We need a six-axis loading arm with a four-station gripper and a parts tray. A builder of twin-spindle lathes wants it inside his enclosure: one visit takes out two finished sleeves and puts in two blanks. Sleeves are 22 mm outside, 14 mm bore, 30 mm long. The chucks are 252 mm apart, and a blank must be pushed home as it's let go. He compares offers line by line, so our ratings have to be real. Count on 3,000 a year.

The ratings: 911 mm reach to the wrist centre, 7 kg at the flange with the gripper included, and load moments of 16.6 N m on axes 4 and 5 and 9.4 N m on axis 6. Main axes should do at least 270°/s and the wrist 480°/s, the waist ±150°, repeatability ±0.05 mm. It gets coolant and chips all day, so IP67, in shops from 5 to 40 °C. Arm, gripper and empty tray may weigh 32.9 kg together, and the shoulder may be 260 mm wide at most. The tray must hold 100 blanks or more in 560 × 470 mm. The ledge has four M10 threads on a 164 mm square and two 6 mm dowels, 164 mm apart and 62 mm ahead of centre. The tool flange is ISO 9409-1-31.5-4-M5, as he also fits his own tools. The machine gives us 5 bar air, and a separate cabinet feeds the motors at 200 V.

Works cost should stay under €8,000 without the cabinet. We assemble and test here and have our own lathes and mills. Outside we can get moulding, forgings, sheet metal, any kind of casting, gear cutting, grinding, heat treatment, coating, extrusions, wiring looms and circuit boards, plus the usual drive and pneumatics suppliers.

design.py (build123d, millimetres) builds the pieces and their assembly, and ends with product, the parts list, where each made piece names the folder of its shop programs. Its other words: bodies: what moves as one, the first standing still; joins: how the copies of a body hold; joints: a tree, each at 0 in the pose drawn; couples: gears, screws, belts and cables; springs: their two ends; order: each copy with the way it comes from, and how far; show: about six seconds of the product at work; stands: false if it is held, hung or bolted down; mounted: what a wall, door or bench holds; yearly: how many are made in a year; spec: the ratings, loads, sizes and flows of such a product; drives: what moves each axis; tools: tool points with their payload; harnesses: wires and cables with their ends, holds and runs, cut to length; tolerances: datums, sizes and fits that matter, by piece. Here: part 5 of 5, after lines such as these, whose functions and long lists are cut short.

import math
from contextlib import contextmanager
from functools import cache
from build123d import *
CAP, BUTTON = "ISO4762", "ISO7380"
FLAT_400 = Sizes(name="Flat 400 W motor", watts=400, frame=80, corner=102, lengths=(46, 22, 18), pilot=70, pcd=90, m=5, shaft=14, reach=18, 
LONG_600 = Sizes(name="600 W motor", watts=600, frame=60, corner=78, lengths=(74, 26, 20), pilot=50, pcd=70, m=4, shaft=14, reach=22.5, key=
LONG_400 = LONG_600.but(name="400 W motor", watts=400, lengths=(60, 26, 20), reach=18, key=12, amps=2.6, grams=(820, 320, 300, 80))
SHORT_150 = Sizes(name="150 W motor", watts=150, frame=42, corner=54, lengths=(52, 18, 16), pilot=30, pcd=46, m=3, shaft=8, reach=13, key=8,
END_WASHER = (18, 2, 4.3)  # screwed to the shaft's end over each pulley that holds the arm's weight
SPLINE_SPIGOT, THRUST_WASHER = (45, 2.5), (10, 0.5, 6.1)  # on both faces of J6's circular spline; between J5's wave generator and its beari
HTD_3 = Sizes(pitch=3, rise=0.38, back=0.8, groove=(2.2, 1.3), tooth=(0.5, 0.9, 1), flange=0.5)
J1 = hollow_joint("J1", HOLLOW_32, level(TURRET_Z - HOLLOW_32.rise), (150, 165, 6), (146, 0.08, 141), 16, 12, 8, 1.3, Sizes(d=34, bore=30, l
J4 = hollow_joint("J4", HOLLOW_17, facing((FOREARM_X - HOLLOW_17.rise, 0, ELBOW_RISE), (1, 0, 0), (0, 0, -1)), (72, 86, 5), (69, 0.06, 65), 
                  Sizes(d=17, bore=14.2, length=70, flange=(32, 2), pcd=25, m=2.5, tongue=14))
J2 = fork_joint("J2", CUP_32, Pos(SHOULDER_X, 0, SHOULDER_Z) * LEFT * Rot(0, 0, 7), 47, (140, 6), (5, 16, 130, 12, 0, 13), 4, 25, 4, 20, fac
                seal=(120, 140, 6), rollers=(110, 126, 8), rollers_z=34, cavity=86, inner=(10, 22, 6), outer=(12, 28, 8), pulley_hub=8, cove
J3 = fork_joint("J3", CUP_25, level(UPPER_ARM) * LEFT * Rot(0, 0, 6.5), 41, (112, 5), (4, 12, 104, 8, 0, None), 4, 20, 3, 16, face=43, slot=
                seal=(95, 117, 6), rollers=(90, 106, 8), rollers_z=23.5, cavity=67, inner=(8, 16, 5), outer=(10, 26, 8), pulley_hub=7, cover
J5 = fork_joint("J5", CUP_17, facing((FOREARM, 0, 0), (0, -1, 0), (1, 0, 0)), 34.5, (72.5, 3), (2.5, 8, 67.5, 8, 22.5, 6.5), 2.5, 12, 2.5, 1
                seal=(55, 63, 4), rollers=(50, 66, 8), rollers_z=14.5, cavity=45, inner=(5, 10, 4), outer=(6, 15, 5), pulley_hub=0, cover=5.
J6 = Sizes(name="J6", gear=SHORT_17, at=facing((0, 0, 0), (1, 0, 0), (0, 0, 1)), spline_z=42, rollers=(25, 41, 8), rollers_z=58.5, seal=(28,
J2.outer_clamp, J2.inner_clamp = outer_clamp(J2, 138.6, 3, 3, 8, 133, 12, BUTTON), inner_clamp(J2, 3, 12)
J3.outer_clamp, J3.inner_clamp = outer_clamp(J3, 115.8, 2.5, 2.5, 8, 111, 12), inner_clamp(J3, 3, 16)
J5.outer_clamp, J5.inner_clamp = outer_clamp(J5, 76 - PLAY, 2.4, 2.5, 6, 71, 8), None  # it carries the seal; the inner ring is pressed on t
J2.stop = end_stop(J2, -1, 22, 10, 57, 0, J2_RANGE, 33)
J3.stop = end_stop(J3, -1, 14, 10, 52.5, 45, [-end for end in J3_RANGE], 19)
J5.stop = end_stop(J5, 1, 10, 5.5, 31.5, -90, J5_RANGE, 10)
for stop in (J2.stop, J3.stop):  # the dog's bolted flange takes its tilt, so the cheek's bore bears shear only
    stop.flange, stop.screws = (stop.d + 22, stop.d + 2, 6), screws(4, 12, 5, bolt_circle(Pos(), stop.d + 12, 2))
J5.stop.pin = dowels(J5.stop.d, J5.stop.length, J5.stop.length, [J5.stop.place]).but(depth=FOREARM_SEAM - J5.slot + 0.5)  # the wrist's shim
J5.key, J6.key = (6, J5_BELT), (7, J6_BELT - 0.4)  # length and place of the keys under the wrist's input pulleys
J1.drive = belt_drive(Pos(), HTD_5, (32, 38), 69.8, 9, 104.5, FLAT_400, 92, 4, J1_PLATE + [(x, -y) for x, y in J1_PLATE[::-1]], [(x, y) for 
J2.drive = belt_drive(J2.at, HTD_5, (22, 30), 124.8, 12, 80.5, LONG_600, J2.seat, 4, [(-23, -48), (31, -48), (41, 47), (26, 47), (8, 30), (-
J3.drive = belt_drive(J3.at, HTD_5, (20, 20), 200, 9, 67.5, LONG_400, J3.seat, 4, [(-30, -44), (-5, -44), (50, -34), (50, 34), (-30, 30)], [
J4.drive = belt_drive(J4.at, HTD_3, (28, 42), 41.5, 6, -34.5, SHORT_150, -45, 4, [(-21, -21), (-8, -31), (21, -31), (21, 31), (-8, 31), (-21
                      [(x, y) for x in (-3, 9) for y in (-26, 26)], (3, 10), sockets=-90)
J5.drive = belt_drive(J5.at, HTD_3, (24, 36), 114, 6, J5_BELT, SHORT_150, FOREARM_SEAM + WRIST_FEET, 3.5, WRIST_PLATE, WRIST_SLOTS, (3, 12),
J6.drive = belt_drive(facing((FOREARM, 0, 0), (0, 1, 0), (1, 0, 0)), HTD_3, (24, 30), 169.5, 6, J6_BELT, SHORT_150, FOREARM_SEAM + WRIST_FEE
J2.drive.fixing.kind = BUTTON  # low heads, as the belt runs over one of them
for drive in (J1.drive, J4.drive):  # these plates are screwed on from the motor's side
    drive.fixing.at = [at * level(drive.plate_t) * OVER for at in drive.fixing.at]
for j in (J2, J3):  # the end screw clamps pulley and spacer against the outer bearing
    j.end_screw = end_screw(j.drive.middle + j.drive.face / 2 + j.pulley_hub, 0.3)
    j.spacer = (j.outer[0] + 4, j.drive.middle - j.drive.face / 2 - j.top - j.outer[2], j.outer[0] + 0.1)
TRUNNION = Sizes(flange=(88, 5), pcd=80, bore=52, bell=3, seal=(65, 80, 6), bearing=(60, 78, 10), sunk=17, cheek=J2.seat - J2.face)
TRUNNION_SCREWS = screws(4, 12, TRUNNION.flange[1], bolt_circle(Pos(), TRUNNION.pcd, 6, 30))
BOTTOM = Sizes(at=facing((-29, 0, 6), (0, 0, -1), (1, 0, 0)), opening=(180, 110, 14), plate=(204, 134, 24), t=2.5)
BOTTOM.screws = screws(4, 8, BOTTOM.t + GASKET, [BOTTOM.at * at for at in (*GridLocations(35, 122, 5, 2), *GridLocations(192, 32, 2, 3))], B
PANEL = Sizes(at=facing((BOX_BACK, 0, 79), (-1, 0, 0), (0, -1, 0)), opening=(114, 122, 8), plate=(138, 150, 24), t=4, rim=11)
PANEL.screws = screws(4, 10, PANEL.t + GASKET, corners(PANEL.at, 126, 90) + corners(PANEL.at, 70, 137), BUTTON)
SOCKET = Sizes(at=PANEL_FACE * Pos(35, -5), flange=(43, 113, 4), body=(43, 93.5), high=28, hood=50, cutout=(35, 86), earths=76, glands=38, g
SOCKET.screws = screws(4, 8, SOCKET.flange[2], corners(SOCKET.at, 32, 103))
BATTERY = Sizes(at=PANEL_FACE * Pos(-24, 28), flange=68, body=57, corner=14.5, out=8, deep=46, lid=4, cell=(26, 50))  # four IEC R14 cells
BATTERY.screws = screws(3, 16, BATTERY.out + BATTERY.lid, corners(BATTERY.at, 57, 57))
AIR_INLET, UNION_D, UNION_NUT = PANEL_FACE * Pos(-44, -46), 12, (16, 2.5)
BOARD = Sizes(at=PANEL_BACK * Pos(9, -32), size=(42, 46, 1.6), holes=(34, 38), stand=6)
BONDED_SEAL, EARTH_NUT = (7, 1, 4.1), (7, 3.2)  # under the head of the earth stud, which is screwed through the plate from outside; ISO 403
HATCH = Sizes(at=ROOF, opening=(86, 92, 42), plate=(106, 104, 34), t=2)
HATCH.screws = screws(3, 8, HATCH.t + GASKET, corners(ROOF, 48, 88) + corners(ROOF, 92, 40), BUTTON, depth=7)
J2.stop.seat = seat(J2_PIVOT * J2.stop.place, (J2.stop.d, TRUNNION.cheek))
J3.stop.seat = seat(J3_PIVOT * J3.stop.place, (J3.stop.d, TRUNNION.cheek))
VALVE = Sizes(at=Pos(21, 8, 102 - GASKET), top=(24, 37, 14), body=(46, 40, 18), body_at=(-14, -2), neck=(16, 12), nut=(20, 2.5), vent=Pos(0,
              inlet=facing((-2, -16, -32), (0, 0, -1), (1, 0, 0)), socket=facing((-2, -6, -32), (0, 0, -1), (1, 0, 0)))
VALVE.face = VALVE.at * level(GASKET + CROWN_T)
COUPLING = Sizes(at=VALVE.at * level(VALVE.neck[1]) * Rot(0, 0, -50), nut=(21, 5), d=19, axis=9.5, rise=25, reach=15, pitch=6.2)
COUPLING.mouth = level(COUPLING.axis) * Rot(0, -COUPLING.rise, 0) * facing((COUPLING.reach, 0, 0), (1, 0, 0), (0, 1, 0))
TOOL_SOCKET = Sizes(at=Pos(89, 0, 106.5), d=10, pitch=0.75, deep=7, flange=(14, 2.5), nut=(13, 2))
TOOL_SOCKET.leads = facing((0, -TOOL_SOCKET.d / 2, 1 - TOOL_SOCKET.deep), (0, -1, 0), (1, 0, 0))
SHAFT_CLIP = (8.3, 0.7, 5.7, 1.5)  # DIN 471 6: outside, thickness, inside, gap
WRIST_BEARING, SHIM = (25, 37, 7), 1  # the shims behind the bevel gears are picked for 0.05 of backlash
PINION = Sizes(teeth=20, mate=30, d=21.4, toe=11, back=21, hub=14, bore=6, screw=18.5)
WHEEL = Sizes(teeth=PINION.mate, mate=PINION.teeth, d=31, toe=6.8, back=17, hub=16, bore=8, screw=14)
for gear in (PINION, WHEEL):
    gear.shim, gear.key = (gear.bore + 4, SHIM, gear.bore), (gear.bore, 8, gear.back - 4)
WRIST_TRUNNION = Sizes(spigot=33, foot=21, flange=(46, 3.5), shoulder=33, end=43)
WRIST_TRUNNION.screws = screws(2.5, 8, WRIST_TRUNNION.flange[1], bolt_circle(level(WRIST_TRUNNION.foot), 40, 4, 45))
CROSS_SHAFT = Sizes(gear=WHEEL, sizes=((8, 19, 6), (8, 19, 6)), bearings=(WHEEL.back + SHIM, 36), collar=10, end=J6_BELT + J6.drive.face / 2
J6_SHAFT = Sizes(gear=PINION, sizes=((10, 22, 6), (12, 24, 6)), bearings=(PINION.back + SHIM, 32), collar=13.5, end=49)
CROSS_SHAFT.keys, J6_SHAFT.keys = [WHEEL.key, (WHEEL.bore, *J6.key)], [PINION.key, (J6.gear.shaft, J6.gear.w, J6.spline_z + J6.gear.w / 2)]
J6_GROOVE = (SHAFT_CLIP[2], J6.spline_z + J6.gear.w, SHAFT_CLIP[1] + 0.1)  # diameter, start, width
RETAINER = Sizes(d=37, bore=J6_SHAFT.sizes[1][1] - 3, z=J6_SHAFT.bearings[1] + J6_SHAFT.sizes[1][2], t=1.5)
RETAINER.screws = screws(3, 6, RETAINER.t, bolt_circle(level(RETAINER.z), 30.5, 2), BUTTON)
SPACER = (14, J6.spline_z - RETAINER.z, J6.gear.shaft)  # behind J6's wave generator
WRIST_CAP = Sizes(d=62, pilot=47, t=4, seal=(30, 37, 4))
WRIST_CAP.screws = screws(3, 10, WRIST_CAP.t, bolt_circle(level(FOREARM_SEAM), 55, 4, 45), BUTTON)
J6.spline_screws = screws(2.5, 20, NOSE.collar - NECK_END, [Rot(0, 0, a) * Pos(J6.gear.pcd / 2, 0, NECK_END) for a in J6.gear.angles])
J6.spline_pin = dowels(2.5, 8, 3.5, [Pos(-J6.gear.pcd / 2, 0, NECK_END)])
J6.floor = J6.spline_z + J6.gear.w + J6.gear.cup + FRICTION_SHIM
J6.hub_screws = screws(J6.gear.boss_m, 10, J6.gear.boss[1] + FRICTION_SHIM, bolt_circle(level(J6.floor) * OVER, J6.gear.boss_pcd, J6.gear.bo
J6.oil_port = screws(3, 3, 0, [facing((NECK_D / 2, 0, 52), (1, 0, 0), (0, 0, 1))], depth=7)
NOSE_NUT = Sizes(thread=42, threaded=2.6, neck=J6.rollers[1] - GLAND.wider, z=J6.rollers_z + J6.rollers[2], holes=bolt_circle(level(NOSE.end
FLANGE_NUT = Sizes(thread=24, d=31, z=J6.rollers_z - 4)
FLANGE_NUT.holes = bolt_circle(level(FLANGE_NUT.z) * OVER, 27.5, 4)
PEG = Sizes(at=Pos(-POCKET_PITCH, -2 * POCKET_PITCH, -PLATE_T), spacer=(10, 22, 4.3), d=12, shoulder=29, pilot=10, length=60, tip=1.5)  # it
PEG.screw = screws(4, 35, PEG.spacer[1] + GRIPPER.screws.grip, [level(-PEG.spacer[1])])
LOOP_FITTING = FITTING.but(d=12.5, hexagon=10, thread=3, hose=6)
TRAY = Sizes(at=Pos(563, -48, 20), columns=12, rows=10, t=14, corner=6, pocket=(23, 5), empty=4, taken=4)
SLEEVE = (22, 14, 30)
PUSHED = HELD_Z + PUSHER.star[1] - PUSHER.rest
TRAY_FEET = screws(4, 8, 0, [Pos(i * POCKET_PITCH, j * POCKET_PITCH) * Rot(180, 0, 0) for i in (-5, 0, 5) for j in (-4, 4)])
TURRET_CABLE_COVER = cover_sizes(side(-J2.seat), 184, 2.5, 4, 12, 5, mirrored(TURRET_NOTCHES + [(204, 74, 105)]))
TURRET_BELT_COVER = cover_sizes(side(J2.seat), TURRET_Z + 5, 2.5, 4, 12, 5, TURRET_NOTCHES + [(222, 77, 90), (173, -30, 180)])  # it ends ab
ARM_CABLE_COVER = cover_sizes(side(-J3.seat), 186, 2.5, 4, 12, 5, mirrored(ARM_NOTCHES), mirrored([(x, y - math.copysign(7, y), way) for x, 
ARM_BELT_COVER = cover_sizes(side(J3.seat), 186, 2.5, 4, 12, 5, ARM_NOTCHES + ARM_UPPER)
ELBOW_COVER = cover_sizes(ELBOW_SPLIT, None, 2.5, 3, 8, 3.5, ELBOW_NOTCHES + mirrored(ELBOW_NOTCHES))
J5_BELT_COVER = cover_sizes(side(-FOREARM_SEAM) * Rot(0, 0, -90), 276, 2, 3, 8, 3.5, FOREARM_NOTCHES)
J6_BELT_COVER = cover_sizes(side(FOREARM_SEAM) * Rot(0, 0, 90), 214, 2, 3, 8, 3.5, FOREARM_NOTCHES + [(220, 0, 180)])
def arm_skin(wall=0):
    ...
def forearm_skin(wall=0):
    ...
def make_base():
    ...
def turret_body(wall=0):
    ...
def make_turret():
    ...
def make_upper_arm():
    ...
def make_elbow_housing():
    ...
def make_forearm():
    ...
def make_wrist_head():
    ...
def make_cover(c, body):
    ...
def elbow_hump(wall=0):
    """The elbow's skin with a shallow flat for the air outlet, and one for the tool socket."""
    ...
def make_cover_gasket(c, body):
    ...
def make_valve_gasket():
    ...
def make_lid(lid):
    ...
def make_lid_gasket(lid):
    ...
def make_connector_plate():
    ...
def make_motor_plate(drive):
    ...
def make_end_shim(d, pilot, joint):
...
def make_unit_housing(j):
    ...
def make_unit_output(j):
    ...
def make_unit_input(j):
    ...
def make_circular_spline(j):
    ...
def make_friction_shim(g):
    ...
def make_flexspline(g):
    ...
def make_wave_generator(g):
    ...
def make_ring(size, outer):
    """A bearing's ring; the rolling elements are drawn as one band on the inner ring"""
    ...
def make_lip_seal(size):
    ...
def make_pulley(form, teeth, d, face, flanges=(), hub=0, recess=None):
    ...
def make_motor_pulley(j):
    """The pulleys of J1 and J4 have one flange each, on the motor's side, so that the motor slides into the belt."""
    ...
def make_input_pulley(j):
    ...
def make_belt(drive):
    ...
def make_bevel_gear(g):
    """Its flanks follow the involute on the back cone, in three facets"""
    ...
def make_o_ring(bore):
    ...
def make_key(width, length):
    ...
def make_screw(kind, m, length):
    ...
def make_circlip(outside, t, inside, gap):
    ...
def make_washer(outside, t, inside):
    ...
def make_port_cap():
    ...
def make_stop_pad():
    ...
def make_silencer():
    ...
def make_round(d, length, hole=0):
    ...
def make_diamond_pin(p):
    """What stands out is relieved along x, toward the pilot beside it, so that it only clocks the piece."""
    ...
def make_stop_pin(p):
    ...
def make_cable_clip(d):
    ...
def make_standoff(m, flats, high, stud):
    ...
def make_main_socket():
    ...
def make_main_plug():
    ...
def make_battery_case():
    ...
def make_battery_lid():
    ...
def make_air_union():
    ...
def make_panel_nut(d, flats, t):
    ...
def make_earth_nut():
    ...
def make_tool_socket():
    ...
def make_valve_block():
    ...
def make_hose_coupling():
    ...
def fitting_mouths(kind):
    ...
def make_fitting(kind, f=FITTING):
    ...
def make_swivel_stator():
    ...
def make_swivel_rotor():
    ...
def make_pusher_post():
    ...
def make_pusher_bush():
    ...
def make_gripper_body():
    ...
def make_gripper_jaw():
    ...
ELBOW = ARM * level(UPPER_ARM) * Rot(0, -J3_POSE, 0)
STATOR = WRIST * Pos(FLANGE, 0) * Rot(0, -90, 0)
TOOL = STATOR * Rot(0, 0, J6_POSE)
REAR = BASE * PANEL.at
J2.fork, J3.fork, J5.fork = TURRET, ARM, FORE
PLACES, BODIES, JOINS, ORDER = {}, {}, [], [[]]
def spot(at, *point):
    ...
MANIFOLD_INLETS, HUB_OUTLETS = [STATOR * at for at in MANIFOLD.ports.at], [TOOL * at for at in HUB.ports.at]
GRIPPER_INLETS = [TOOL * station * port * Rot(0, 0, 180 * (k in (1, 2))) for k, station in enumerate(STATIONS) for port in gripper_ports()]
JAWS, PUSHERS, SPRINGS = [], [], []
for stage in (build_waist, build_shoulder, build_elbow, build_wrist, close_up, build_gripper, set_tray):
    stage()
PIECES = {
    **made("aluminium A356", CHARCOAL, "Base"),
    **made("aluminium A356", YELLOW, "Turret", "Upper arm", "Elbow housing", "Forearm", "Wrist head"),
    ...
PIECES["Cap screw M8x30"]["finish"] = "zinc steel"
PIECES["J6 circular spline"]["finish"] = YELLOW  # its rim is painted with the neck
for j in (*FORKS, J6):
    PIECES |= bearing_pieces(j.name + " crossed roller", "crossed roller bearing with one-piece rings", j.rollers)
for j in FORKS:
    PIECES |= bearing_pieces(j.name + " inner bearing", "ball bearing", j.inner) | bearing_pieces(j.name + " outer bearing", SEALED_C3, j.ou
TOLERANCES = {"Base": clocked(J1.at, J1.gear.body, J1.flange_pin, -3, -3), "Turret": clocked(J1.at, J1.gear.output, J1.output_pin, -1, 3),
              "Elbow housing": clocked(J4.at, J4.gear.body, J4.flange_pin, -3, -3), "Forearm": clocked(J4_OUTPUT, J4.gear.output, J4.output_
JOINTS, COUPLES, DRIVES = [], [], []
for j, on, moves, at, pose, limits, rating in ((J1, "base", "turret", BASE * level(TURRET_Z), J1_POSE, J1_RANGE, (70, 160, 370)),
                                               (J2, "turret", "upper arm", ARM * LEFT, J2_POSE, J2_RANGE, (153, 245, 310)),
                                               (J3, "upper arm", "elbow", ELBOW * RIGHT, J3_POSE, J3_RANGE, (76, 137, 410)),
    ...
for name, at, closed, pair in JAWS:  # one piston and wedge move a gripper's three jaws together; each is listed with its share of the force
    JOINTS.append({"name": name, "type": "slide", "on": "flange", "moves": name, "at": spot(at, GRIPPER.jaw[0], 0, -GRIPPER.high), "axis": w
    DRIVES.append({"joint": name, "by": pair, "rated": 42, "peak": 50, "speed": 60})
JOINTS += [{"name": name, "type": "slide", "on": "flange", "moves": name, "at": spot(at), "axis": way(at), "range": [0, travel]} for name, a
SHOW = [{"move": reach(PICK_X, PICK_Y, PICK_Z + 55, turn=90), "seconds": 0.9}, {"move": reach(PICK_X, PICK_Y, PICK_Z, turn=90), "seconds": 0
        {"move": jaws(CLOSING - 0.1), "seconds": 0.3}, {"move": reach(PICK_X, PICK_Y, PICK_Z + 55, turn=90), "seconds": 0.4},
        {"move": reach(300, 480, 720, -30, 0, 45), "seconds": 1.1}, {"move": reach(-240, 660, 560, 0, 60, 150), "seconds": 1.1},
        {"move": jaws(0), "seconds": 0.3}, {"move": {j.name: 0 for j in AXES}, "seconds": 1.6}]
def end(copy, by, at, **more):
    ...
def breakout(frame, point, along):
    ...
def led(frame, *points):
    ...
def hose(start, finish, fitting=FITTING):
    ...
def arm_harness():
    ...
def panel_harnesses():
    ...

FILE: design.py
def gripper_hoses():
    """The loop hangs free from the elbow's crown to the J5 axis, where it fans out to the manifold. It takes up J4 and J5; J6 turns under it."""
    ports = range(len(MANIFOLD_INLETS))
    ends = {f"hand{k}": end(f"Straight fitting-{k + 1}", "fitting", MANIFOLD_INLETS[k] * fitting_mouths("straight")[0]) for k in ports}
    loop = {"name": "Gripper air", "ends": {"valves": end("Hose coupling-1", "fitting", ELBOW * COUPLING.at * COUPLING.mouth), **ends},
            "cables": [hose("valves", f"hand{k}", LOOP_FITTING) for k in ports],
            "holds": {"foot": breakout(STATOR, (10, -92, 84), (-0.25, 0.9, -0.4))},
            "runs": [{"via": ["valves", 625, *led(ELBOW, (67, -50, 156), (105, -100, 180), (160, -167, 197), (230, -222, 188), (306, -238, 151), (370, -201, 103), (399, -150, 72)), "foot"], "cover": "blue spiral"},
                     *[["foot", (77, 69, 66, 70)[k], f"hand{k}"] for k in ports]]}
    branches = []
    for k in ports:
        for far in (0, 1):
            inlet = 4 * (k // 2) + 2 * far + (k in (1, 2))
            branches.append({"name": f"Gripper hose {inlet + 1}", "runs": [["tee", 100, "port"]], "cables": [hose("tee", "port")],
                             "ends": {"tee": end(f"Tee fitting-{k + 1}", "fitting", HUB_OUTLETS[k] * fitting_mouths("tee")[1 - far]),
                                      "port": end(f"Elbow fitting-{inlet + 1}", "fitting", GRIPPER_INLETS[inlet] * fitting_mouths("elbow")[0])}})
    return [loop, *branches]


def cabinet_cable(name, kind, gland, length, x, y):
    at = REAR * SOCKET.at * Pos(0, gland * SOCKET.glands / 2, SOCKET.high + SOCKET.hood + SOCKET.gland[1])
    return {"name": name, "ends": {"hood": end("Main plug-1", "lead", at), "cabinet": {"by": "open", "at": [x, y, 8], "out": [0, 1, 0]}}, "runs": [["hood", length, "cabinet"]],
            "cables": [{"kind": kind, "d": 14, "from": "hood", "to": "cabinet"}]}


HARNESSES = [arm_harness(), *panel_harnesses(), *gripper_hoses(),
             cabinet_cable("Power to the cabinet", "grey motor cable", -1, 205, 50, -460), cabinet_cable("Signals to the cabinet", "grey signal cable", 1, 260, 20, -500)]

if __name__ == "__main__":
    assembly = Compound(children=[
        PLACES["Base"][0] * make_base(),  # Base-1
        *[at * make_round(5, 12) for at in PLACES["Dowel pin 5x12"]],  # Dowel pin 5x12
        *[at * make_diamond_pin(J1.flange_pin) for at in PLACES["Diamond pin 5x12"]],  # Diamond pin 5x12
        PLACES["J1 reducer housing"][0] * make_unit_housing(J1),  # J1 reducer housing-1
        PLACES["J1 reducer output"][0] * make_unit_output(J1),  # J1 reducer output-1
        PLACES["J1 reducer input"][0] * make_unit_input(J1),  # J1 reducer input-1
        PLACES["J1 ring pulley"][0] * make_ring_pulley(J1),  # J1 ring pulley-1
        *[at * make_screw(CAP, 3, 12) for at in PLACES["Cap screw M3x12"]],  # Cap screw M3x12
        PLACES["Flat 400 W motor stator"][0] * make_motor_stator(FLAT_400),  # Flat 400 W motor stator-1
        PLACES["Flat 400 W motor rotor"][0] * make_motor_rotor(FLAT_400),  # Flat 400 W motor rotor-1
        PLACES["Flat 400 W motor brake"][0] * make_motor_brake(FLAT_400),  # Flat 400 W motor brake-1
        PLACES["Flat 400 W motor encoder"][0] * make_motor_encoder(FLAT_400),  # Flat 400 W motor encoder-1
        PLACES["J1 motor plate"][0] * make_motor_plate(J1.drive),  # J1 motor plate-1
        *[at * make_screw(BUTTON, 5, 10) for at in PLACES["Button screw M5x10"]],  # Button screw M5x10
        PLACES["J1 motor pulley"][0] * make_motor_pulley(J1),  # J1 motor pulley-1
        *[at * make_screw("ISO4026", 3, 3) for at in PLACES["Set screw M3x3"]],  # Set screw M3x3
        *[at * make_screw(CAP, 4, 12) for at in PLACES["Cap screw M4x12"]],  # Cap screw M4x12
        PLACES["J1 belt"][0] * make_belt(J1.drive),  # J1 belt-1
        *[at * make_cable_clip(14) for at in PLACES["Cable clip 14"]],  # Cable clip 14
        *[at * make_screw(CAP, 4, 8) for at in PLACES["Cap screw M4x8"]],  # Cap screw M4x8
        PLACES["Lip seal 150x165"][0] * make_lip_seal(J1.seal),  # Lip seal 150x165-1
        PLACES["Turret"][0] * make_turret(),  # Turret-1
        PLACES["J1 seal track"][0] * make_seal_track(J1),  # J1 seal track-1
        PLACES["J1 cable tube"][0] * make_cable_tube(J1),  # J1 cable tube-1
        *[at * make_screw(CAP, 3, 6) for at in PLACES["Cap screw M3x6"]],  # Cap screw M3x6
        PLACES["Stop block"][0] * make_stop_block(),  # Stop block-1
        *[at * make_screw(CAP, 8, 30) for at in PLACES["Cap screw M8x30"]],  # Cap screw M8x30
        *[at * make_screw(CAP, 6, 20) for at in PLACES["Cap screw M6x20"]],  # Cap screw M6x20
        *[at * make_stop_pad() for at in PLACES["Stop pad"]],  # Stop pad
        PLACES["600 W motor stator"][0] * make_motor_stator(LONG_600),  # 600 W motor stator-1
        PLACES["600 W motor rotor"][0] * make_motor_rotor(LONG_600),  # 600 W motor rotor-1
        PLACES["600 W motor brake"][0] * make_motor_brake(LONG_600),  # 600 W motor brake-1
        PLACES["600 W motor encoder"][0] * make_motor_encoder(LONG_600),  # 600 W motor encoder-1
        PLACES["J2 motor plate"][0] * make_motor_plate(J2.drive),  # J2 motor plate-1
        *[at * make_screw(BUTTON, 4, 10) for at in PLACES["Button screw M4x10"]],  # Button screw M4x10
        PLACES["J2 motor pulley"][0] * make_motor_pulley(J2),  # J2 motor pulley-1
        *[at * make_screw(CAP, 4, 10) for at in PLACES["Cap screw M4x10"]],  # Cap screw M4x10
        PLACES["Hatch gasket"][0] * make_lid_gasket(HATCH),  # Hatch gasket-1
        PLACES["Hatch"][0] * make_lid(HATCH),  # Hatch-1
        *[at * make_screw(BUTTON, 3, 8) for at in PLACES["Button screw M3x8"]],  # Button screw M3x8
        PLACES["Upper arm"][0] * make_upper_arm(),  # Upper arm-1
        PLACES["J2 inner clamp ring"][0] * make_clamp_ring(J2.inner_clamp, tapped=True),  # J2 inner clamp ring-1
        PLACES["J2 crossed roller outer ring"][0] * make_ring(J2.rollers, True),  # J2 crossed roller outer ring-1
        PLACES["J2 crossed roller inner ring"][0] * make_ring(J2.rollers, False),  # J2 crossed roller inner ring-1
        PLACES["J2 clamp ring"][0] * make_clamp_ring(J2.outer_clamp),  # J2 clamp ring-1
        PLACES["Lip seal 120x140"][0] * make_lip_seal(J2.seal),  # Lip seal 120x140-1
        *[at * make_stop_buffer(J2.stop) for at in PLACES["J2 stop buffer"]],  # J2 stop buffer
        *[at * make_stop_buffer(J3.stop) for at in PLACES["J3 stop buffer"]],  # J3 stop buffer
        *[at * make_ring(TRUNNION.bearing, True) for at in PLACES["Support bearing outer ring"]],  # Support bearing outer ring
        *[at * make_ring(TRUNNION.bearing, False) for at in PLACES["Support bearing inner ring"]],  # Support bearing inner ring
        *[at * make_lip_seal(TRUNNION.seal) for at in PLACES["Lip seal 65x80"]],  # Lip seal 65x80
        *[at * make_end_shim(TRUNNION.flange[0], TRUNNION.seal[0], TRUNNION_SCREWS) for at in PLACES["Trunnion shim"]],  # Trunnion shim
        *[at * make_cable_trunnion() for at in PLACES["Cable trunnion"]],  # Cable trunnion
        PLACES["J2 stop dog"][0] * make_stop_dog(J2.stop),  # J2 stop dog-1
        PLACES["J3 stop dog"][0] * make_stop_dog(J3.stop),  # J3 stop dog-1
        PLACES["J2 reducer sleeve"][0] * make_reducer_sleeve(J2),  # J2 reducer sleeve-1
        *[at * make_screw(CAP, 5, 16) for at in PLACES["Cap screw M5x16"]],  # Cap screw M5x16
        *[at * make_screw(CAP, 5, 12) for at in PLACES["Cap screw M5x12"]],  # Cap screw M5x12
        PLACES["J2 circular spline"][0] * make_circular_spline(J2),  # J2 circular spline-1
        PLACES["J2 friction shim"][0] * make_friction_shim(J2.gear),  # J2 friction shim-1
        PLACES["J2 flexspline"][0] * make_flexspline(J2.gear),  # J2 flexspline-1
        PLACES["J2 clamp hub"][0] * make_clamp_hub(J2),  # J2 clamp hub-1
        PLACES["J2 inner bearing outer ring"][0] * make_ring(J2.inner, True),  # J2 inner bearing outer ring-1
        PLACES["J2 inner bearing inner ring"][0] * make_ring(J2.inner, False),  # J2 inner bearing inner ring-1
        PLACES["J2 input shaft"][0] * make_keyed_shaft(input_shaft_profile(J2), input_keys(J2), tapped=J2.end_screw),  # J2 input shaft-1
        PLACES["Key 5x12"][0] * make_key(5, 12),  # Key 5x12-1
        PLACES["J2 wave generator"][0] * make_wave_generator(J2.gear),  # J2 wave generator-1
        PLACES["J2 input cover"][0] * make_input_cover(J2),  # J2 input cover-1
        PLACES["J2 outer bearing outer ring"][0] * make_ring(J2.outer, True),  # J2 outer bearing outer ring-1
        PLACES["J2 outer bearing inner ring"][0] * make_ring(J2.outer, False),  # J2 outer bearing inner ring-1
        *[at * make_screw(CAP, 5, 25) for at in PLACES["Cap screw M5x25"]],  # Cap screw M5x25
        PLACES["J2 pulley spacer"][0] * make_washer(*J2.spacer),  # J2 pulley spacer-1
        PLACES["Key 4x18"][0] * make_key(4, 18),  # Key 4x18-1
        *[at * make_washer(*END_WASHER) for at in PLACES["End washer"]],  # End washer
        PLACES["J2 input pulley"][0] * make_input_pulley(J2),  # J2 input pulley-1
        PLACES["J2 belt"][0] * make_belt(J2.drive),  # J2 belt-1
        PLACES["400 W motor stator"][0] * make_motor_stator(LONG_400),  # 400 W motor stator-1
        PLACES["400 W motor rotor"][0] * make_motor_rotor(LONG_400),  # 400 W motor rotor-1
        PLACES["400 W motor brake"][0] * make_motor_brake(LONG_400),  # 400 W motor brake-1
        PLACES["400 W motor encoder"][0] * make_motor_encoder(LONG_400),  # 400 W motor encoder-1
        PLACES["J3 motor plate"][0] * make_motor_plate(J3.drive),  # J3 motor plate-1
        PLACES["J3 motor pulley"][0] * make_motor_pulley(J3),  # J3 motor pulley-1
        PLACES["Cable clip 13"][0] * make_cable_clip(13),  # Cable clip 13-1
        PLACES["Elbow housing"][0] * make_elbow_housing(),  # Elbow housing-1
        PLACES["J3 inner clamp ring"][0] * make_clamp_ring(J3.inner_clamp, tapped=True),  # J3 inner clamp ring-1
        PLACES["J3 crossed roller outer ring"][0] * make_ring(J3.rollers, True),  # J3 crossed roller outer ring-1
        PLACES["J3 crossed roller inner ring"][0] * make_ring(J3.rollers, False),  # J3 crossed roller inner ring-1
        PLACES["J3 clamp ring"][0] * make_clamp_ring(J3.outer_clamp),  # J3 clamp ring-1
        PLACES["Lip seal 95x117"][0] * make_lip_seal(J3.seal),  # Lip seal 95x117-1
        PLACES["Dowel pin 4x10"][0] * make_round(4, 10),  # Dowel pin 4x10-1
        PLACES["J3 reducer sleeve"][0] * make_reducer_sleeve(J3),  # J3 reducer sleeve-1
        PLACES["J3 circular spline"][0] * make_circular_spline(J3),  # J3 circular spline-1
        PLACES["J3 friction shim"][0] * make_friction_shim(J3.gear),  # J3 friction shim-1
        PLACES["J3 flexspline"][0] * make_flexspline(J3.gear),  # J3 flexspline-1
        PLACES["J3 clamp hub"][0] * make_clamp_hub(J3),  # J3 clamp hub-1
        PLACES["J3 inner bearing outer ring"][0] * make_ring(J3.inner, True),  # J3 inner bearing outer ring-1
        PLACES["J3 inner bearing inner ring"][0] * make_ring(J3.inner, False),  # J3 inner bearing inner ring-1
        PLACES["J3 input shaft"][0] * make_keyed_shaft(input_shaft_profile(J3), input_keys(J3), tapped=J3.end_screw),  # J3 input shaft-1
        PLACES["Key 4x8"][0] * make_key(4, 8),  # Key 4x8-1
        PLACES["J3 wave generator"][0] * make_wave_generator(J3.gear),  # J3 wave generator-1
        PLACES["J3 input cover"][0] * make_input_cover(J3),  # J3 input cover-1
        PLACES["J3 outer bearing outer ring"][0] * make_ring(J3.outer, True),  # J3 outer bearing outer ring-1
        PLACES["J3 outer bearing inner ring"][0] * make_ring(J3.outer, False),  # J3 outer bearing inner ring-1
        *[at * make_screw(CAP, 4, 20) for at in PLACES["Cap screw M4x20"]],  # Cap screw M4x20
        PLACES["J3 pulley spacer"][0] * make_washer(*J3.spacer),  # J3 pulley spacer-1
        PLACES["Key 3x14"][0] * make_key(3, 14),  # Key 3x14-1
        PLACES["J3 input pulley"][0] * make_input_pulley(J3),  # J3 input pulley-1
        PLACES["J3 belt"][0] * make_belt(J3.drive),  # J3 belt-1
        PLACES["Cable clip 12"][0] * make_cable_clip(12),  # Cable clip 12-1
        *[at * make_diamond_pin(J4.flange_pin) for at in PLACES["Diamond pin 3x12"]],  # Diamond pin 3x12
        *[at * make_motor_stator(SHORT_150) for at in PLACES["150 W motor stator"]],  # 150 W motor stator
        *[at * make_motor_rotor(SHORT_150) for at in PLACES["150 W motor rotor"]],  # 150 W motor rotor
        *[at * make_motor_brake(SHORT_150) for at in PLACES["150 W motor brake"]],  # 150 W motor brake
        *[at * make_motor_encoder(SHORT_150) for at in PLACES["150 W motor encoder"]],  # 150 W motor encoder
        PLACES["J4 motor plate"][0] * make_motor_plate(J4.drive),  # J4 motor plate-1
        PLACES["J4 motor pulley"][0] * make_motor_pulley(J4),  # J4 motor pulley-1
        PLACES["J4 reducer housing"][0] * make_unit_housing(J4),  # J4 reducer housing-1
        PLACES["J4 reducer output"][0] * make_unit_output(J4),  # J4 reducer output-1
        PLACES["J4 reducer input"][0] * make_unit_input(J4),  # J4 reducer input-1
        PLACES["J4 ring pulley"][0] * make_ring_pulley(J4),  # J4 ring pulley-1
        *[at * make_screw(CAP, 3, 8) for at in PLACES["Cap screw M3x8"]],  # Cap screw M3x8
        PLACES["J4 belt"][0] * make_belt(J4.drive),  # J4 belt-1
        PLACES["Lip seal 72x86"][0] * make_lip_seal(J4.seal),  # Lip seal 72x86-1
        PLACES["Forearm"][0] * make_forearm(),  # Forearm-1
        PLACES["J4 seal track"][0] * make_seal_track(J4),  # J4 seal track-1
        *[at * make_screw(CAP, 3, 10) for at in PLACES["Cap screw M3x10"]],  # Cap screw M3x10
        PLACES["J4 cable tube"][0] * make_cable_tube(J4),  # J4 cable tube-1
        *[at * make_screw(CAP, 2.5, 6) for at in PLACES["Cap screw M2.5x6"]],  # Cap screw M2.5x6
        PLACES["Port cap"][0] * make_port_cap(),  # Port cap-1
        PLACES["Wrist head"][0] * make_wrist_head(),  # Wrist head-1
        PLACES["J5 crossed roller outer ring"][0] * make_ring(J5.rollers, True),  # J5 crossed roller outer ring-1
        PLACES["J5 crossed roller inner ring"][0] * make_ring(J5.rollers, False),  # J5 crossed roller inner ring-1
        PLACES["J5 clamp ring"][0] * make_j5_clamp_ring(),  # J5 clamp ring-1
        PLACES["Lip seal 55x63"][0] * make_lip_seal(J5.seal),  # Lip seal 55x63-1
        *[at * make_stop_buffer(J5.stop) for at in PLACES["J5 stop buffer"]],  # J5 stop buffer
        PLACES["J6 input shaft"][0] * make_keyed_shaft(bevel_shaft_profile(J6_SHAFT), J6_SHAFT.keys, [J6_GROOVE]),  # J6 input shaft-1
        PLACES["Pinion bearing outer ring"][0] * make_ring(J6_SHAFT.sizes[0], True),  # Pinion bearing outer ring-1
        PLACES["Pinion bearing inner ring"][0] * make_ring(J6_SHAFT.sizes[0], False),  # Pinion bearing inner ring-1
        PLACES["J6 input bearing outer ring"][0] * make_ring(J6_SHAFT.sizes[1], True),  # J6 input bearing outer ring-1
        PLACES["J6 input bearing inner ring"][0] * make_ring(J6_SHAFT.sizes[1], False),  # J6 input bearing inner ring-1
        PLACES["Wheel bearing outer ring"][0] * make_ring(CROSS_SHAFT.sizes[0], True),  # Wheel bearing outer ring-1
        PLACES["Wheel bearing inner ring"][0] * make_ring(CROSS_SHAFT.sizes[0], False),  # Wheel bearing inner ring-1
        PLACES["Pulley bearing outer ring"][0] * make_ring(CROSS_SHAFT.sizes[1], True),  # Pulley bearing outer ring-1
        PLACES["Pulley bearing inner ring"][0] * make_ring(CROSS_SHAFT.sizes[1], False),  # Pulley bearing inner ring-1
        *[at * make_key(2, 5) for at in PLACES["Key 2x5"]],  # Key 2x5
        PLACES["Key 2x6"][0] * make_key(2, 6),  # Key 2x6-1
        PLACES["Key 2x7"][0] * make_key(2, 7),  # Key 2x7-1
        *[at * make_key(2, 8) for at in PLACES["Key 2x8"]],  # Key 2x8
        PLACES["Bevel pinion"][0] * make_bevel_gear(PINION),  # Bevel pinion-1
        PLACES["Bevel wheel"][0] * make_bevel_gear(WHEEL),  # Bevel wheel-1
        PLACES["Pinion shim"][0] * make_washer(*PINION.shim),  # Pinion shim-1
        PLACES["Wheel shim"][0] * make_washer(*WHEEL.shim),  # Wheel shim-1
        PLACES["Lip seal 10x19"][0] * make_lip_seal(CROSS_SHAFT.seal),  # Lip seal 10x19-1
        *[at * make_o_ring(SPLINE_SPIGOT[0]) for at in PLACES["O-ring 45x1"]],  # O-ring 45x1
        PLACES["O-ring 39.5x1"][0] * make_o_ring(NOSE_NUT.neck),  # O-ring 39.5x1-1
        PLACES["O-ring 33x1"][0] * make_o_ring(WRIST_TRUNNION.spigot),  # O-ring 33x1-1
        PLACES["Bearing retainer"][0] * make_clamp_ring(RETAINER),  # Bearing retainer-1
        PLACES["Spacer"][0] * make_washer(*SPACER),  # Spacer-1
        PLACES["J6 wave generator"][0] * make_wave_generator(J6.gear),  # J6 wave generator-1
        PLACES["Shaft circlip"][0] * make_circlip(*SHAFT_CLIP),  # Shaft circlip-1
        PLACES["Diamond pin 2.5x8"][0] * make_diamond_pin(J6.spline_pin),  # Diamond pin 2.5x8-1
        PLACES["Wrist nose"][0] * make_wrist_nose(),  # Wrist nose-1
        PLACES["J6 crossed roller outer ring"][0] * make_ring(J6.rollers, True),  # J6 crossed roller outer ring-1
        PLACES["J6 crossed roller inner ring"][0] * make_ring(J6.rollers, False),  # J6 crossed roller inner ring-1
        PLACES["Nose nut"][0] * make_ring_nut(nose_nut_profile(), NOSE_NUT.holes),  # Nose nut-1
        PLACES["Lip seal 28x35"][0] * make_lip_seal(J6.seal),  # Lip seal 28x35-1
        PLACES["Tool flange"][0] * make_tool_flange(),  # Tool flange-1
        PLACES["Flange nut"][0] * make_ring_nut(flange_nut_profile(), FLANGE_NUT.holes),  # Flange nut-1
        PLACES["J6 friction shim"][0] * make_friction_shim(J6.gear),  # J6 friction shim-1

        PLACES["J6 flexspline"][0] * make_flexspline(J6.gear),  # J6 flexspline-1
        PLACES["J6 circular spline"][0] * make_circular_spline(J6),  # J6 circular spline-1
        *[at * make_screw(CAP, 2.5, 20) for at in PLACES["Cap screw M2.5x20"]],  # Cap screw M2.5x20
        PLACES["Dowel pin 2.5x6"][0] * make_round(2.5, 6),  # Dowel pin 2.5x6-1
        PLACES["J5 reducer sleeve"][0] * make_reducer_sleeve(J5),  # J5 reducer sleeve-1
        *[at * make_screw(CAP, 2.5, 8) for at in PLACES["Cap screw M2.5x8"]],  # Cap screw M2.5x8
        PLACES["J5 circular spline"][0] * make_circular_spline(J5),  # J5 circular spline-1
        PLACES["J5 friction shim"][0] * make_friction_shim(J5.gear),  # J5 friction shim-1
        PLACES["J5 flexspline"][0] * make_flexspline(J5.gear),  # J5 flexspline-1
        PLACES["J5 clamp hub"][0] * make_clamp_hub(J5),  # J5 clamp hub-1
        PLACES["J5 inner bearing outer ring"][0] * make_ring(J5.inner, True),  # J5 inner bearing outer ring-1
        PLACES["J5 inner bearing inner ring"][0] * make_ring(J5.inner, False),  # J5 inner bearing inner ring-1
        PLACES["J5 input shaft"][0] * make_keyed_shaft(input_shaft_profile(J5), input_keys(J5)),  # J5 input shaft-1
        PLACES["J5 wave generator"][0] * make_wave_generator(J5.gear),  # J5 wave generator-1
        PLACES["Thrust washer"][0] * make_washer(*THRUST_WASHER),  # Thrust washer-1
        PLACES["J5 input cover"][0] * make_input_cover(J5),  # J5 input cover-1
        PLACES["J5 outer bearing outer ring"][0] * make_ring(J5.outer, True),  # J5 outer bearing outer ring-1
        PLACES["J5 outer bearing inner ring"][0] * make_ring(J5.outer, False),  # J5 outer bearing inner ring-1
        *[at * make_screw(BUTTON, 3, 12) for at in PLACES["Button screw M3x12"]],  # Button screw M3x12
        PLACES["J5 input pulley"][0] * make_input_pulley(J5),  # J5 input pulley-1
        PLACES["Stop pin 10x16"][0] * make_stop_pin(J5.stop.pin),  # Stop pin 10x16-1
        PLACES["Cap screw M4x6"][0] * make_screw(CAP, 4, 6),  # Cap screw M4x6-1
        PLACES["Wrist trunnion"][0] * make_wrist_trunnion(),  # Wrist trunnion-1
        PLACES["J6 cross shaft"][0] * make_keyed_shaft(bevel_shaft_profile(CROSS_SHAFT), CROSS_SHAFT.keys),  # J6 cross shaft-1
        PLACES["Wrist shim"][0] * make_end_shim(WRIST_CAP.d, WRIST_CAP.pilot, WRIST_CAP.screws),  # Wrist shim-1
        PLACES["Wrist bearing cap"][0] * make_wrist_bearing_cap(),  # Wrist bearing cap-1
        PLACES["Wrist bearing outer ring"][0] * make_ring(WRIST_BEARING, True),  # Wrist bearing outer ring-1
        PLACES["Wrist bearing inner ring"][0] * make_ring(WRIST_BEARING, False),  # Wrist bearing inner ring-1
        PLACES["Lip seal 30x37"][0] * make_lip_seal(WRIST_CAP.seal),  # Lip seal 30x37-1
        *[at * make_screw(BUTTON, 3, 10) for at in PLACES["Button screw M3x10"]],  # Button screw M3x10
        PLACES["J6 input pulley"][0] * make_pulley(HTD_3, J6.drive.teeth[1], WHEEL.bore, J6.drive.face),  # J6 input pulley-1
        *[at * make_motor_plate(J5.drive) for at in PLACES["Wrist motor plate"]],  # Wrist motor plate
        *[at * make_motor_pulley(J5) for at in PLACES["Wrist motor pulley"]],  # Wrist motor pulley
        PLACES["J5 belt"][0] * make_belt(J5.drive),  # J5 belt-1
        PLACES["J6 belt"][0] * make_belt(J6.drive),  # J6 belt-1
        PLACES["Connector plate gasket"][0] * make_lid_gasket(PANEL),  # Connector plate gasket-1
        PLACES["Connector plate"][0] * make_connector_plate(),  # Connector plate-1
        PLACES["Main socket"][0] * make_main_socket(),  # Main socket-1
        PLACES["Air union"][0] * make_air_union(),  # Air union-1
        PLACES["Panel nut"][0] * make_panel_nut(UNION_D, *UNION_NUT),  # Panel nut-1
        PLACES["Bonded seal"][0] * make_washer(*BONDED_SEAL),  # Bonded seal-1
        PLACES["Earth nut"][0] * make_earth_nut(),  # Earth nut-1
        *[at * make_standoff(3, 5.5, BOARD.stand, PANEL.t) for at in PLACES["Board standoff"]],  # Board standoff
        PLACES["Backup board"][0] * make_backup_board(),  # Backup board-1
        *[at * make_screw(BUTTON, 3, 6) for at in PLACES["Button screw M3x6"]],  # Button screw M3x6
        PLACES["Battery case"][0] * make_battery_case(),  # Battery case-1
        *[at * make_round(*BATTERY.cell) for at in PLACES["Cell"]],  # Cell
        PLACES["Battery lid"][0] * make_battery_lid(),  # Battery lid-1
        *[at * make_screw(CAP, 3, 16) for at in PLACES["Cap screw M3x16"]],  # Cap screw M3x16
        PLACES["Bottom plate gasket"][0] * make_lid_gasket(BOTTOM),  # Bottom plate gasket-1
        PLACES["Bottom plate"][0] * make_lid(BOTTOM),  # Bottom plate-1
        *[at * make_screw(BUTTON, 4, 8) for at in PLACES["Button screw M4x8"]],  # Button screw M4x8
        PLACES["Turret cable cover gasket"][0] * make_cover_gasket(TURRET_CABLE_COVER, turret_body),  # Turret cable cover gasket-1
        PLACES["Turret cable cover"][0] * make_cover(TURRET_CABLE_COVER, turret_body),  # Turret cable cover-1
        PLACES["Turret belt cover gasket"][0] * make_cover_gasket(TURRET_BELT_COVER, turret_body),  # Turret belt cover gasket-1
        PLACES["Turret belt cover"][0] * make_cover(TURRET_BELT_COVER, turret_body),  # Turret belt cover-1
        PLACES["Arm cable cover gasket"][0] * make_cover_gasket(ARM_CABLE_COVER, arm_skin),  # Arm cable cover gasket-1
        PLACES["Arm cable cover"][0] * make_cover(ARM_CABLE_COVER, arm_skin),  # Arm cable cover-1
        *[at * make_screw(CAP, 4, 30) for at in PLACES["Cap screw M4x30"]],  # Cap screw M4x30
        PLACES["Arm belt cover gasket"][0] * make_cover_gasket(ARM_BELT_COVER, arm_skin),  # Arm belt cover gasket-1
        PLACES["Arm belt cover"][0] * make_cover(ARM_BELT_COVER, arm_skin),  # Arm belt cover-1
        PLACES["J5 belt cover gasket"][0] * make_cover_gasket(J5_BELT_COVER, forearm_skin),  # J5 belt cover gasket-1
        PLACES["J5 belt cover"][0] * make_cover(J5_BELT_COVER, forearm_skin),  # J5 belt cover-1
        PLACES["J6 belt cover gasket"][0] * make_cover_gasket(J6_BELT_COVER, forearm_skin),  # J6 belt cover gasket-1
        PLACES["J6 belt cover"][0] * make_cover(J6_BELT_COVER, forearm_skin),  # J6 belt cover-1
        PLACES["Elbow cover gasket"][0] * make_cover_gasket(ELBOW_COVER, elbow_hump),  # Elbow cover gasket-1
        PLACES["Elbow cover"][0] * make_cover(ELBOW_COVER, elbow_hump),  # Elbow cover-1
        PLACES["Valve gasket"][0] * make_valve_gasket(),  # Valve gasket-1
        PLACES["Valve block"][0] * make_valve_block(),  # Valve block-1
        PLACES["Tool socket"][0] * make_tool_socket(),  # Tool socket-1
        PLACES["Silencer"][0] * make_silencer(),  # Silencer-1
        PLACES["Outlet nut"][0] * make_panel_nut(VALVE.neck[0], *VALVE.nut),  # Outlet nut-1
        PLACES["Socket nut"][0] * make_panel_nut(TOOL_SOCKET.d, *TOOL_SOCKET.nut),  # Socket nut-1
        PLACES["Hose coupling"][0] * make_hose_coupling(),  # Hose coupling-1
        *[at * make_fitting("elbow") for at in PLACES["Elbow fitting"]],  # Elbow fitting
        PLACES["Main plug"][0] * make_main_plug(),  # Main plug-1
        PLACES["Gripper plate"][0] * make_gripper_plate(),  # Gripper plate-1
        PLACES["Gripper hub"][0] * make_gripper_hub(),  # Gripper hub-1
        PLACES["Feed-through stator"][0] * make_swivel_stator(),  # Feed-through stator-1
        PLACES["Feed-through rotor"][0] * make_swivel_rotor(),  # Feed-through rotor-1
        PLACES["Dowel pin 5x40"][0] * make_round(5, 40),  # Dowel pin 5x40-1
        *[at * make_o_ring(3) for at in PLACES["O-ring 3x1"]],  # O-ring 3x1
        *[at * make_o_ring(6) for at in PLACES["O-ring 6x1"]],  # O-ring 6x1
        *[at * make_screw(CAP, 5, 35) for at in PLACES["Cap screw M5x35"]],  # Cap screw M5x35
        *[at * make_screw("ISO4026", 5, 5) for at in PLACES["Set screw M5x5"]],  # Set screw M5x5
        PLACES["Tool spigot"][0] * make_tool_spigot(),  # Tool spigot-1
        PLACES["Manifold"][0] * make_manifold(),  # Manifold-1
        *[at * make_fitting("straight", LOOP_FITTING) for at in PLACES["Straight fitting"]],  # Straight fitting
        *[at * make_fitting("tee") for at in PLACES["Tee fitting"]],  # Tee fitting
        *[at * make_gripper_body() for at in PLACES["Gripper body"]],  # Gripper body
        *[at * make_gripper_jaw() for at in PLACES["Gripper jaw"]],  # Gripper jaw
        *[at * make_finger() for at in PLACES["Finger"]],  # Finger
        *[at * make_pusher_guide() for at in PLACES["Pusher guide"]],  # Pusher guide
        *[at * make_pusher_bush() for at in PLACES["Pusher bush"]],  # Pusher bush
        *[at * make_pusher_star() for at in PLACES["Pusher star"]],  # Pusher star
        *[at * make_pusher_post() for at in PLACES["Pusher post"]],  # Pusher post
        *[at * make_pusher_spring() for at in PLACES["Pusher spring"]],  # Pusher spring
        *[at * make_pusher_spring(PUSHED) for at in PLACES["Loaded pusher spring"]],  # Loaded pusher spring
        PLACES["Peg spacer"][0] * make_washer(*PEG.spacer),  # Peg spacer-1
        PLACES["Peg"][0] * make_peg(),  # Peg-1
        PLACES["Cap screw M4x35"][0] * make_screw(CAP, 4, 35),  # Cap screw M4x35-1
        PLACES["Tray"][0] * make_tray(),  # Tray-1
        *[at * make_standoff(TRAY_FEET.m, 7, TRAY.at.position.Z, TRAY_FEET.length) for at in PLACES["Tray foot"]],  # Tray foot
        *[at * make_round(SLEEVE[0], SLEEVE[2], SLEEVE[1]) for at in PLACES["Workpiece sleeve"]],  # Workpiece sleeve
    ])

product = {
    "name": "Six-axis machine-loading robot arm, 911 mm reach, with a four-station gripper",
    "yearly": 3000,
    "pieces": PIECES,
    "bodies": BODIES,
    "joins": JOINS,
    "joints": JOINTS,
    "couples": COUPLES,
    "springs": SPRINGS,
    "drives": DRIVES,
    "tools": [{"on": "Tool flange-1", "at": spot(TOOL), "payload_kg": 7}],
    "harnesses": HARNESSES,
    "tolerances": TOLERANCES,
    "order": ORDER[0],
    "show": SHOW,
    "stands": False,
    "mounted": ["Base-1", *[f"Tray foot-{k + 1}" for k in range(len(TRAY_FEET.at))]],
    "spec": {"grams": 32900,
             "volts": 200, "ip": 67, "mates": [["Tool flange-1", "PCD 31.5"]],
             "loads": [{"on": "Tool flange-1", "newtons": 69, "way": [0, 0, -1], "at": spot(TOOL)},
                       *[{"joint": name, "newton_metres": moment} for name, moment in (("J4", 16.6), ("J5", 16.6), ("J6", 9.4))]],
             "flows": [{"of": "air", "bar": 5, "in": spot(inlet, 0, 0, 4), "out": spot(outlet, 0, 0, 4), "bore": 2} for inlet, outlet in zip(MANIFOLD_INLETS, HUB_OUTLETS)]},
}
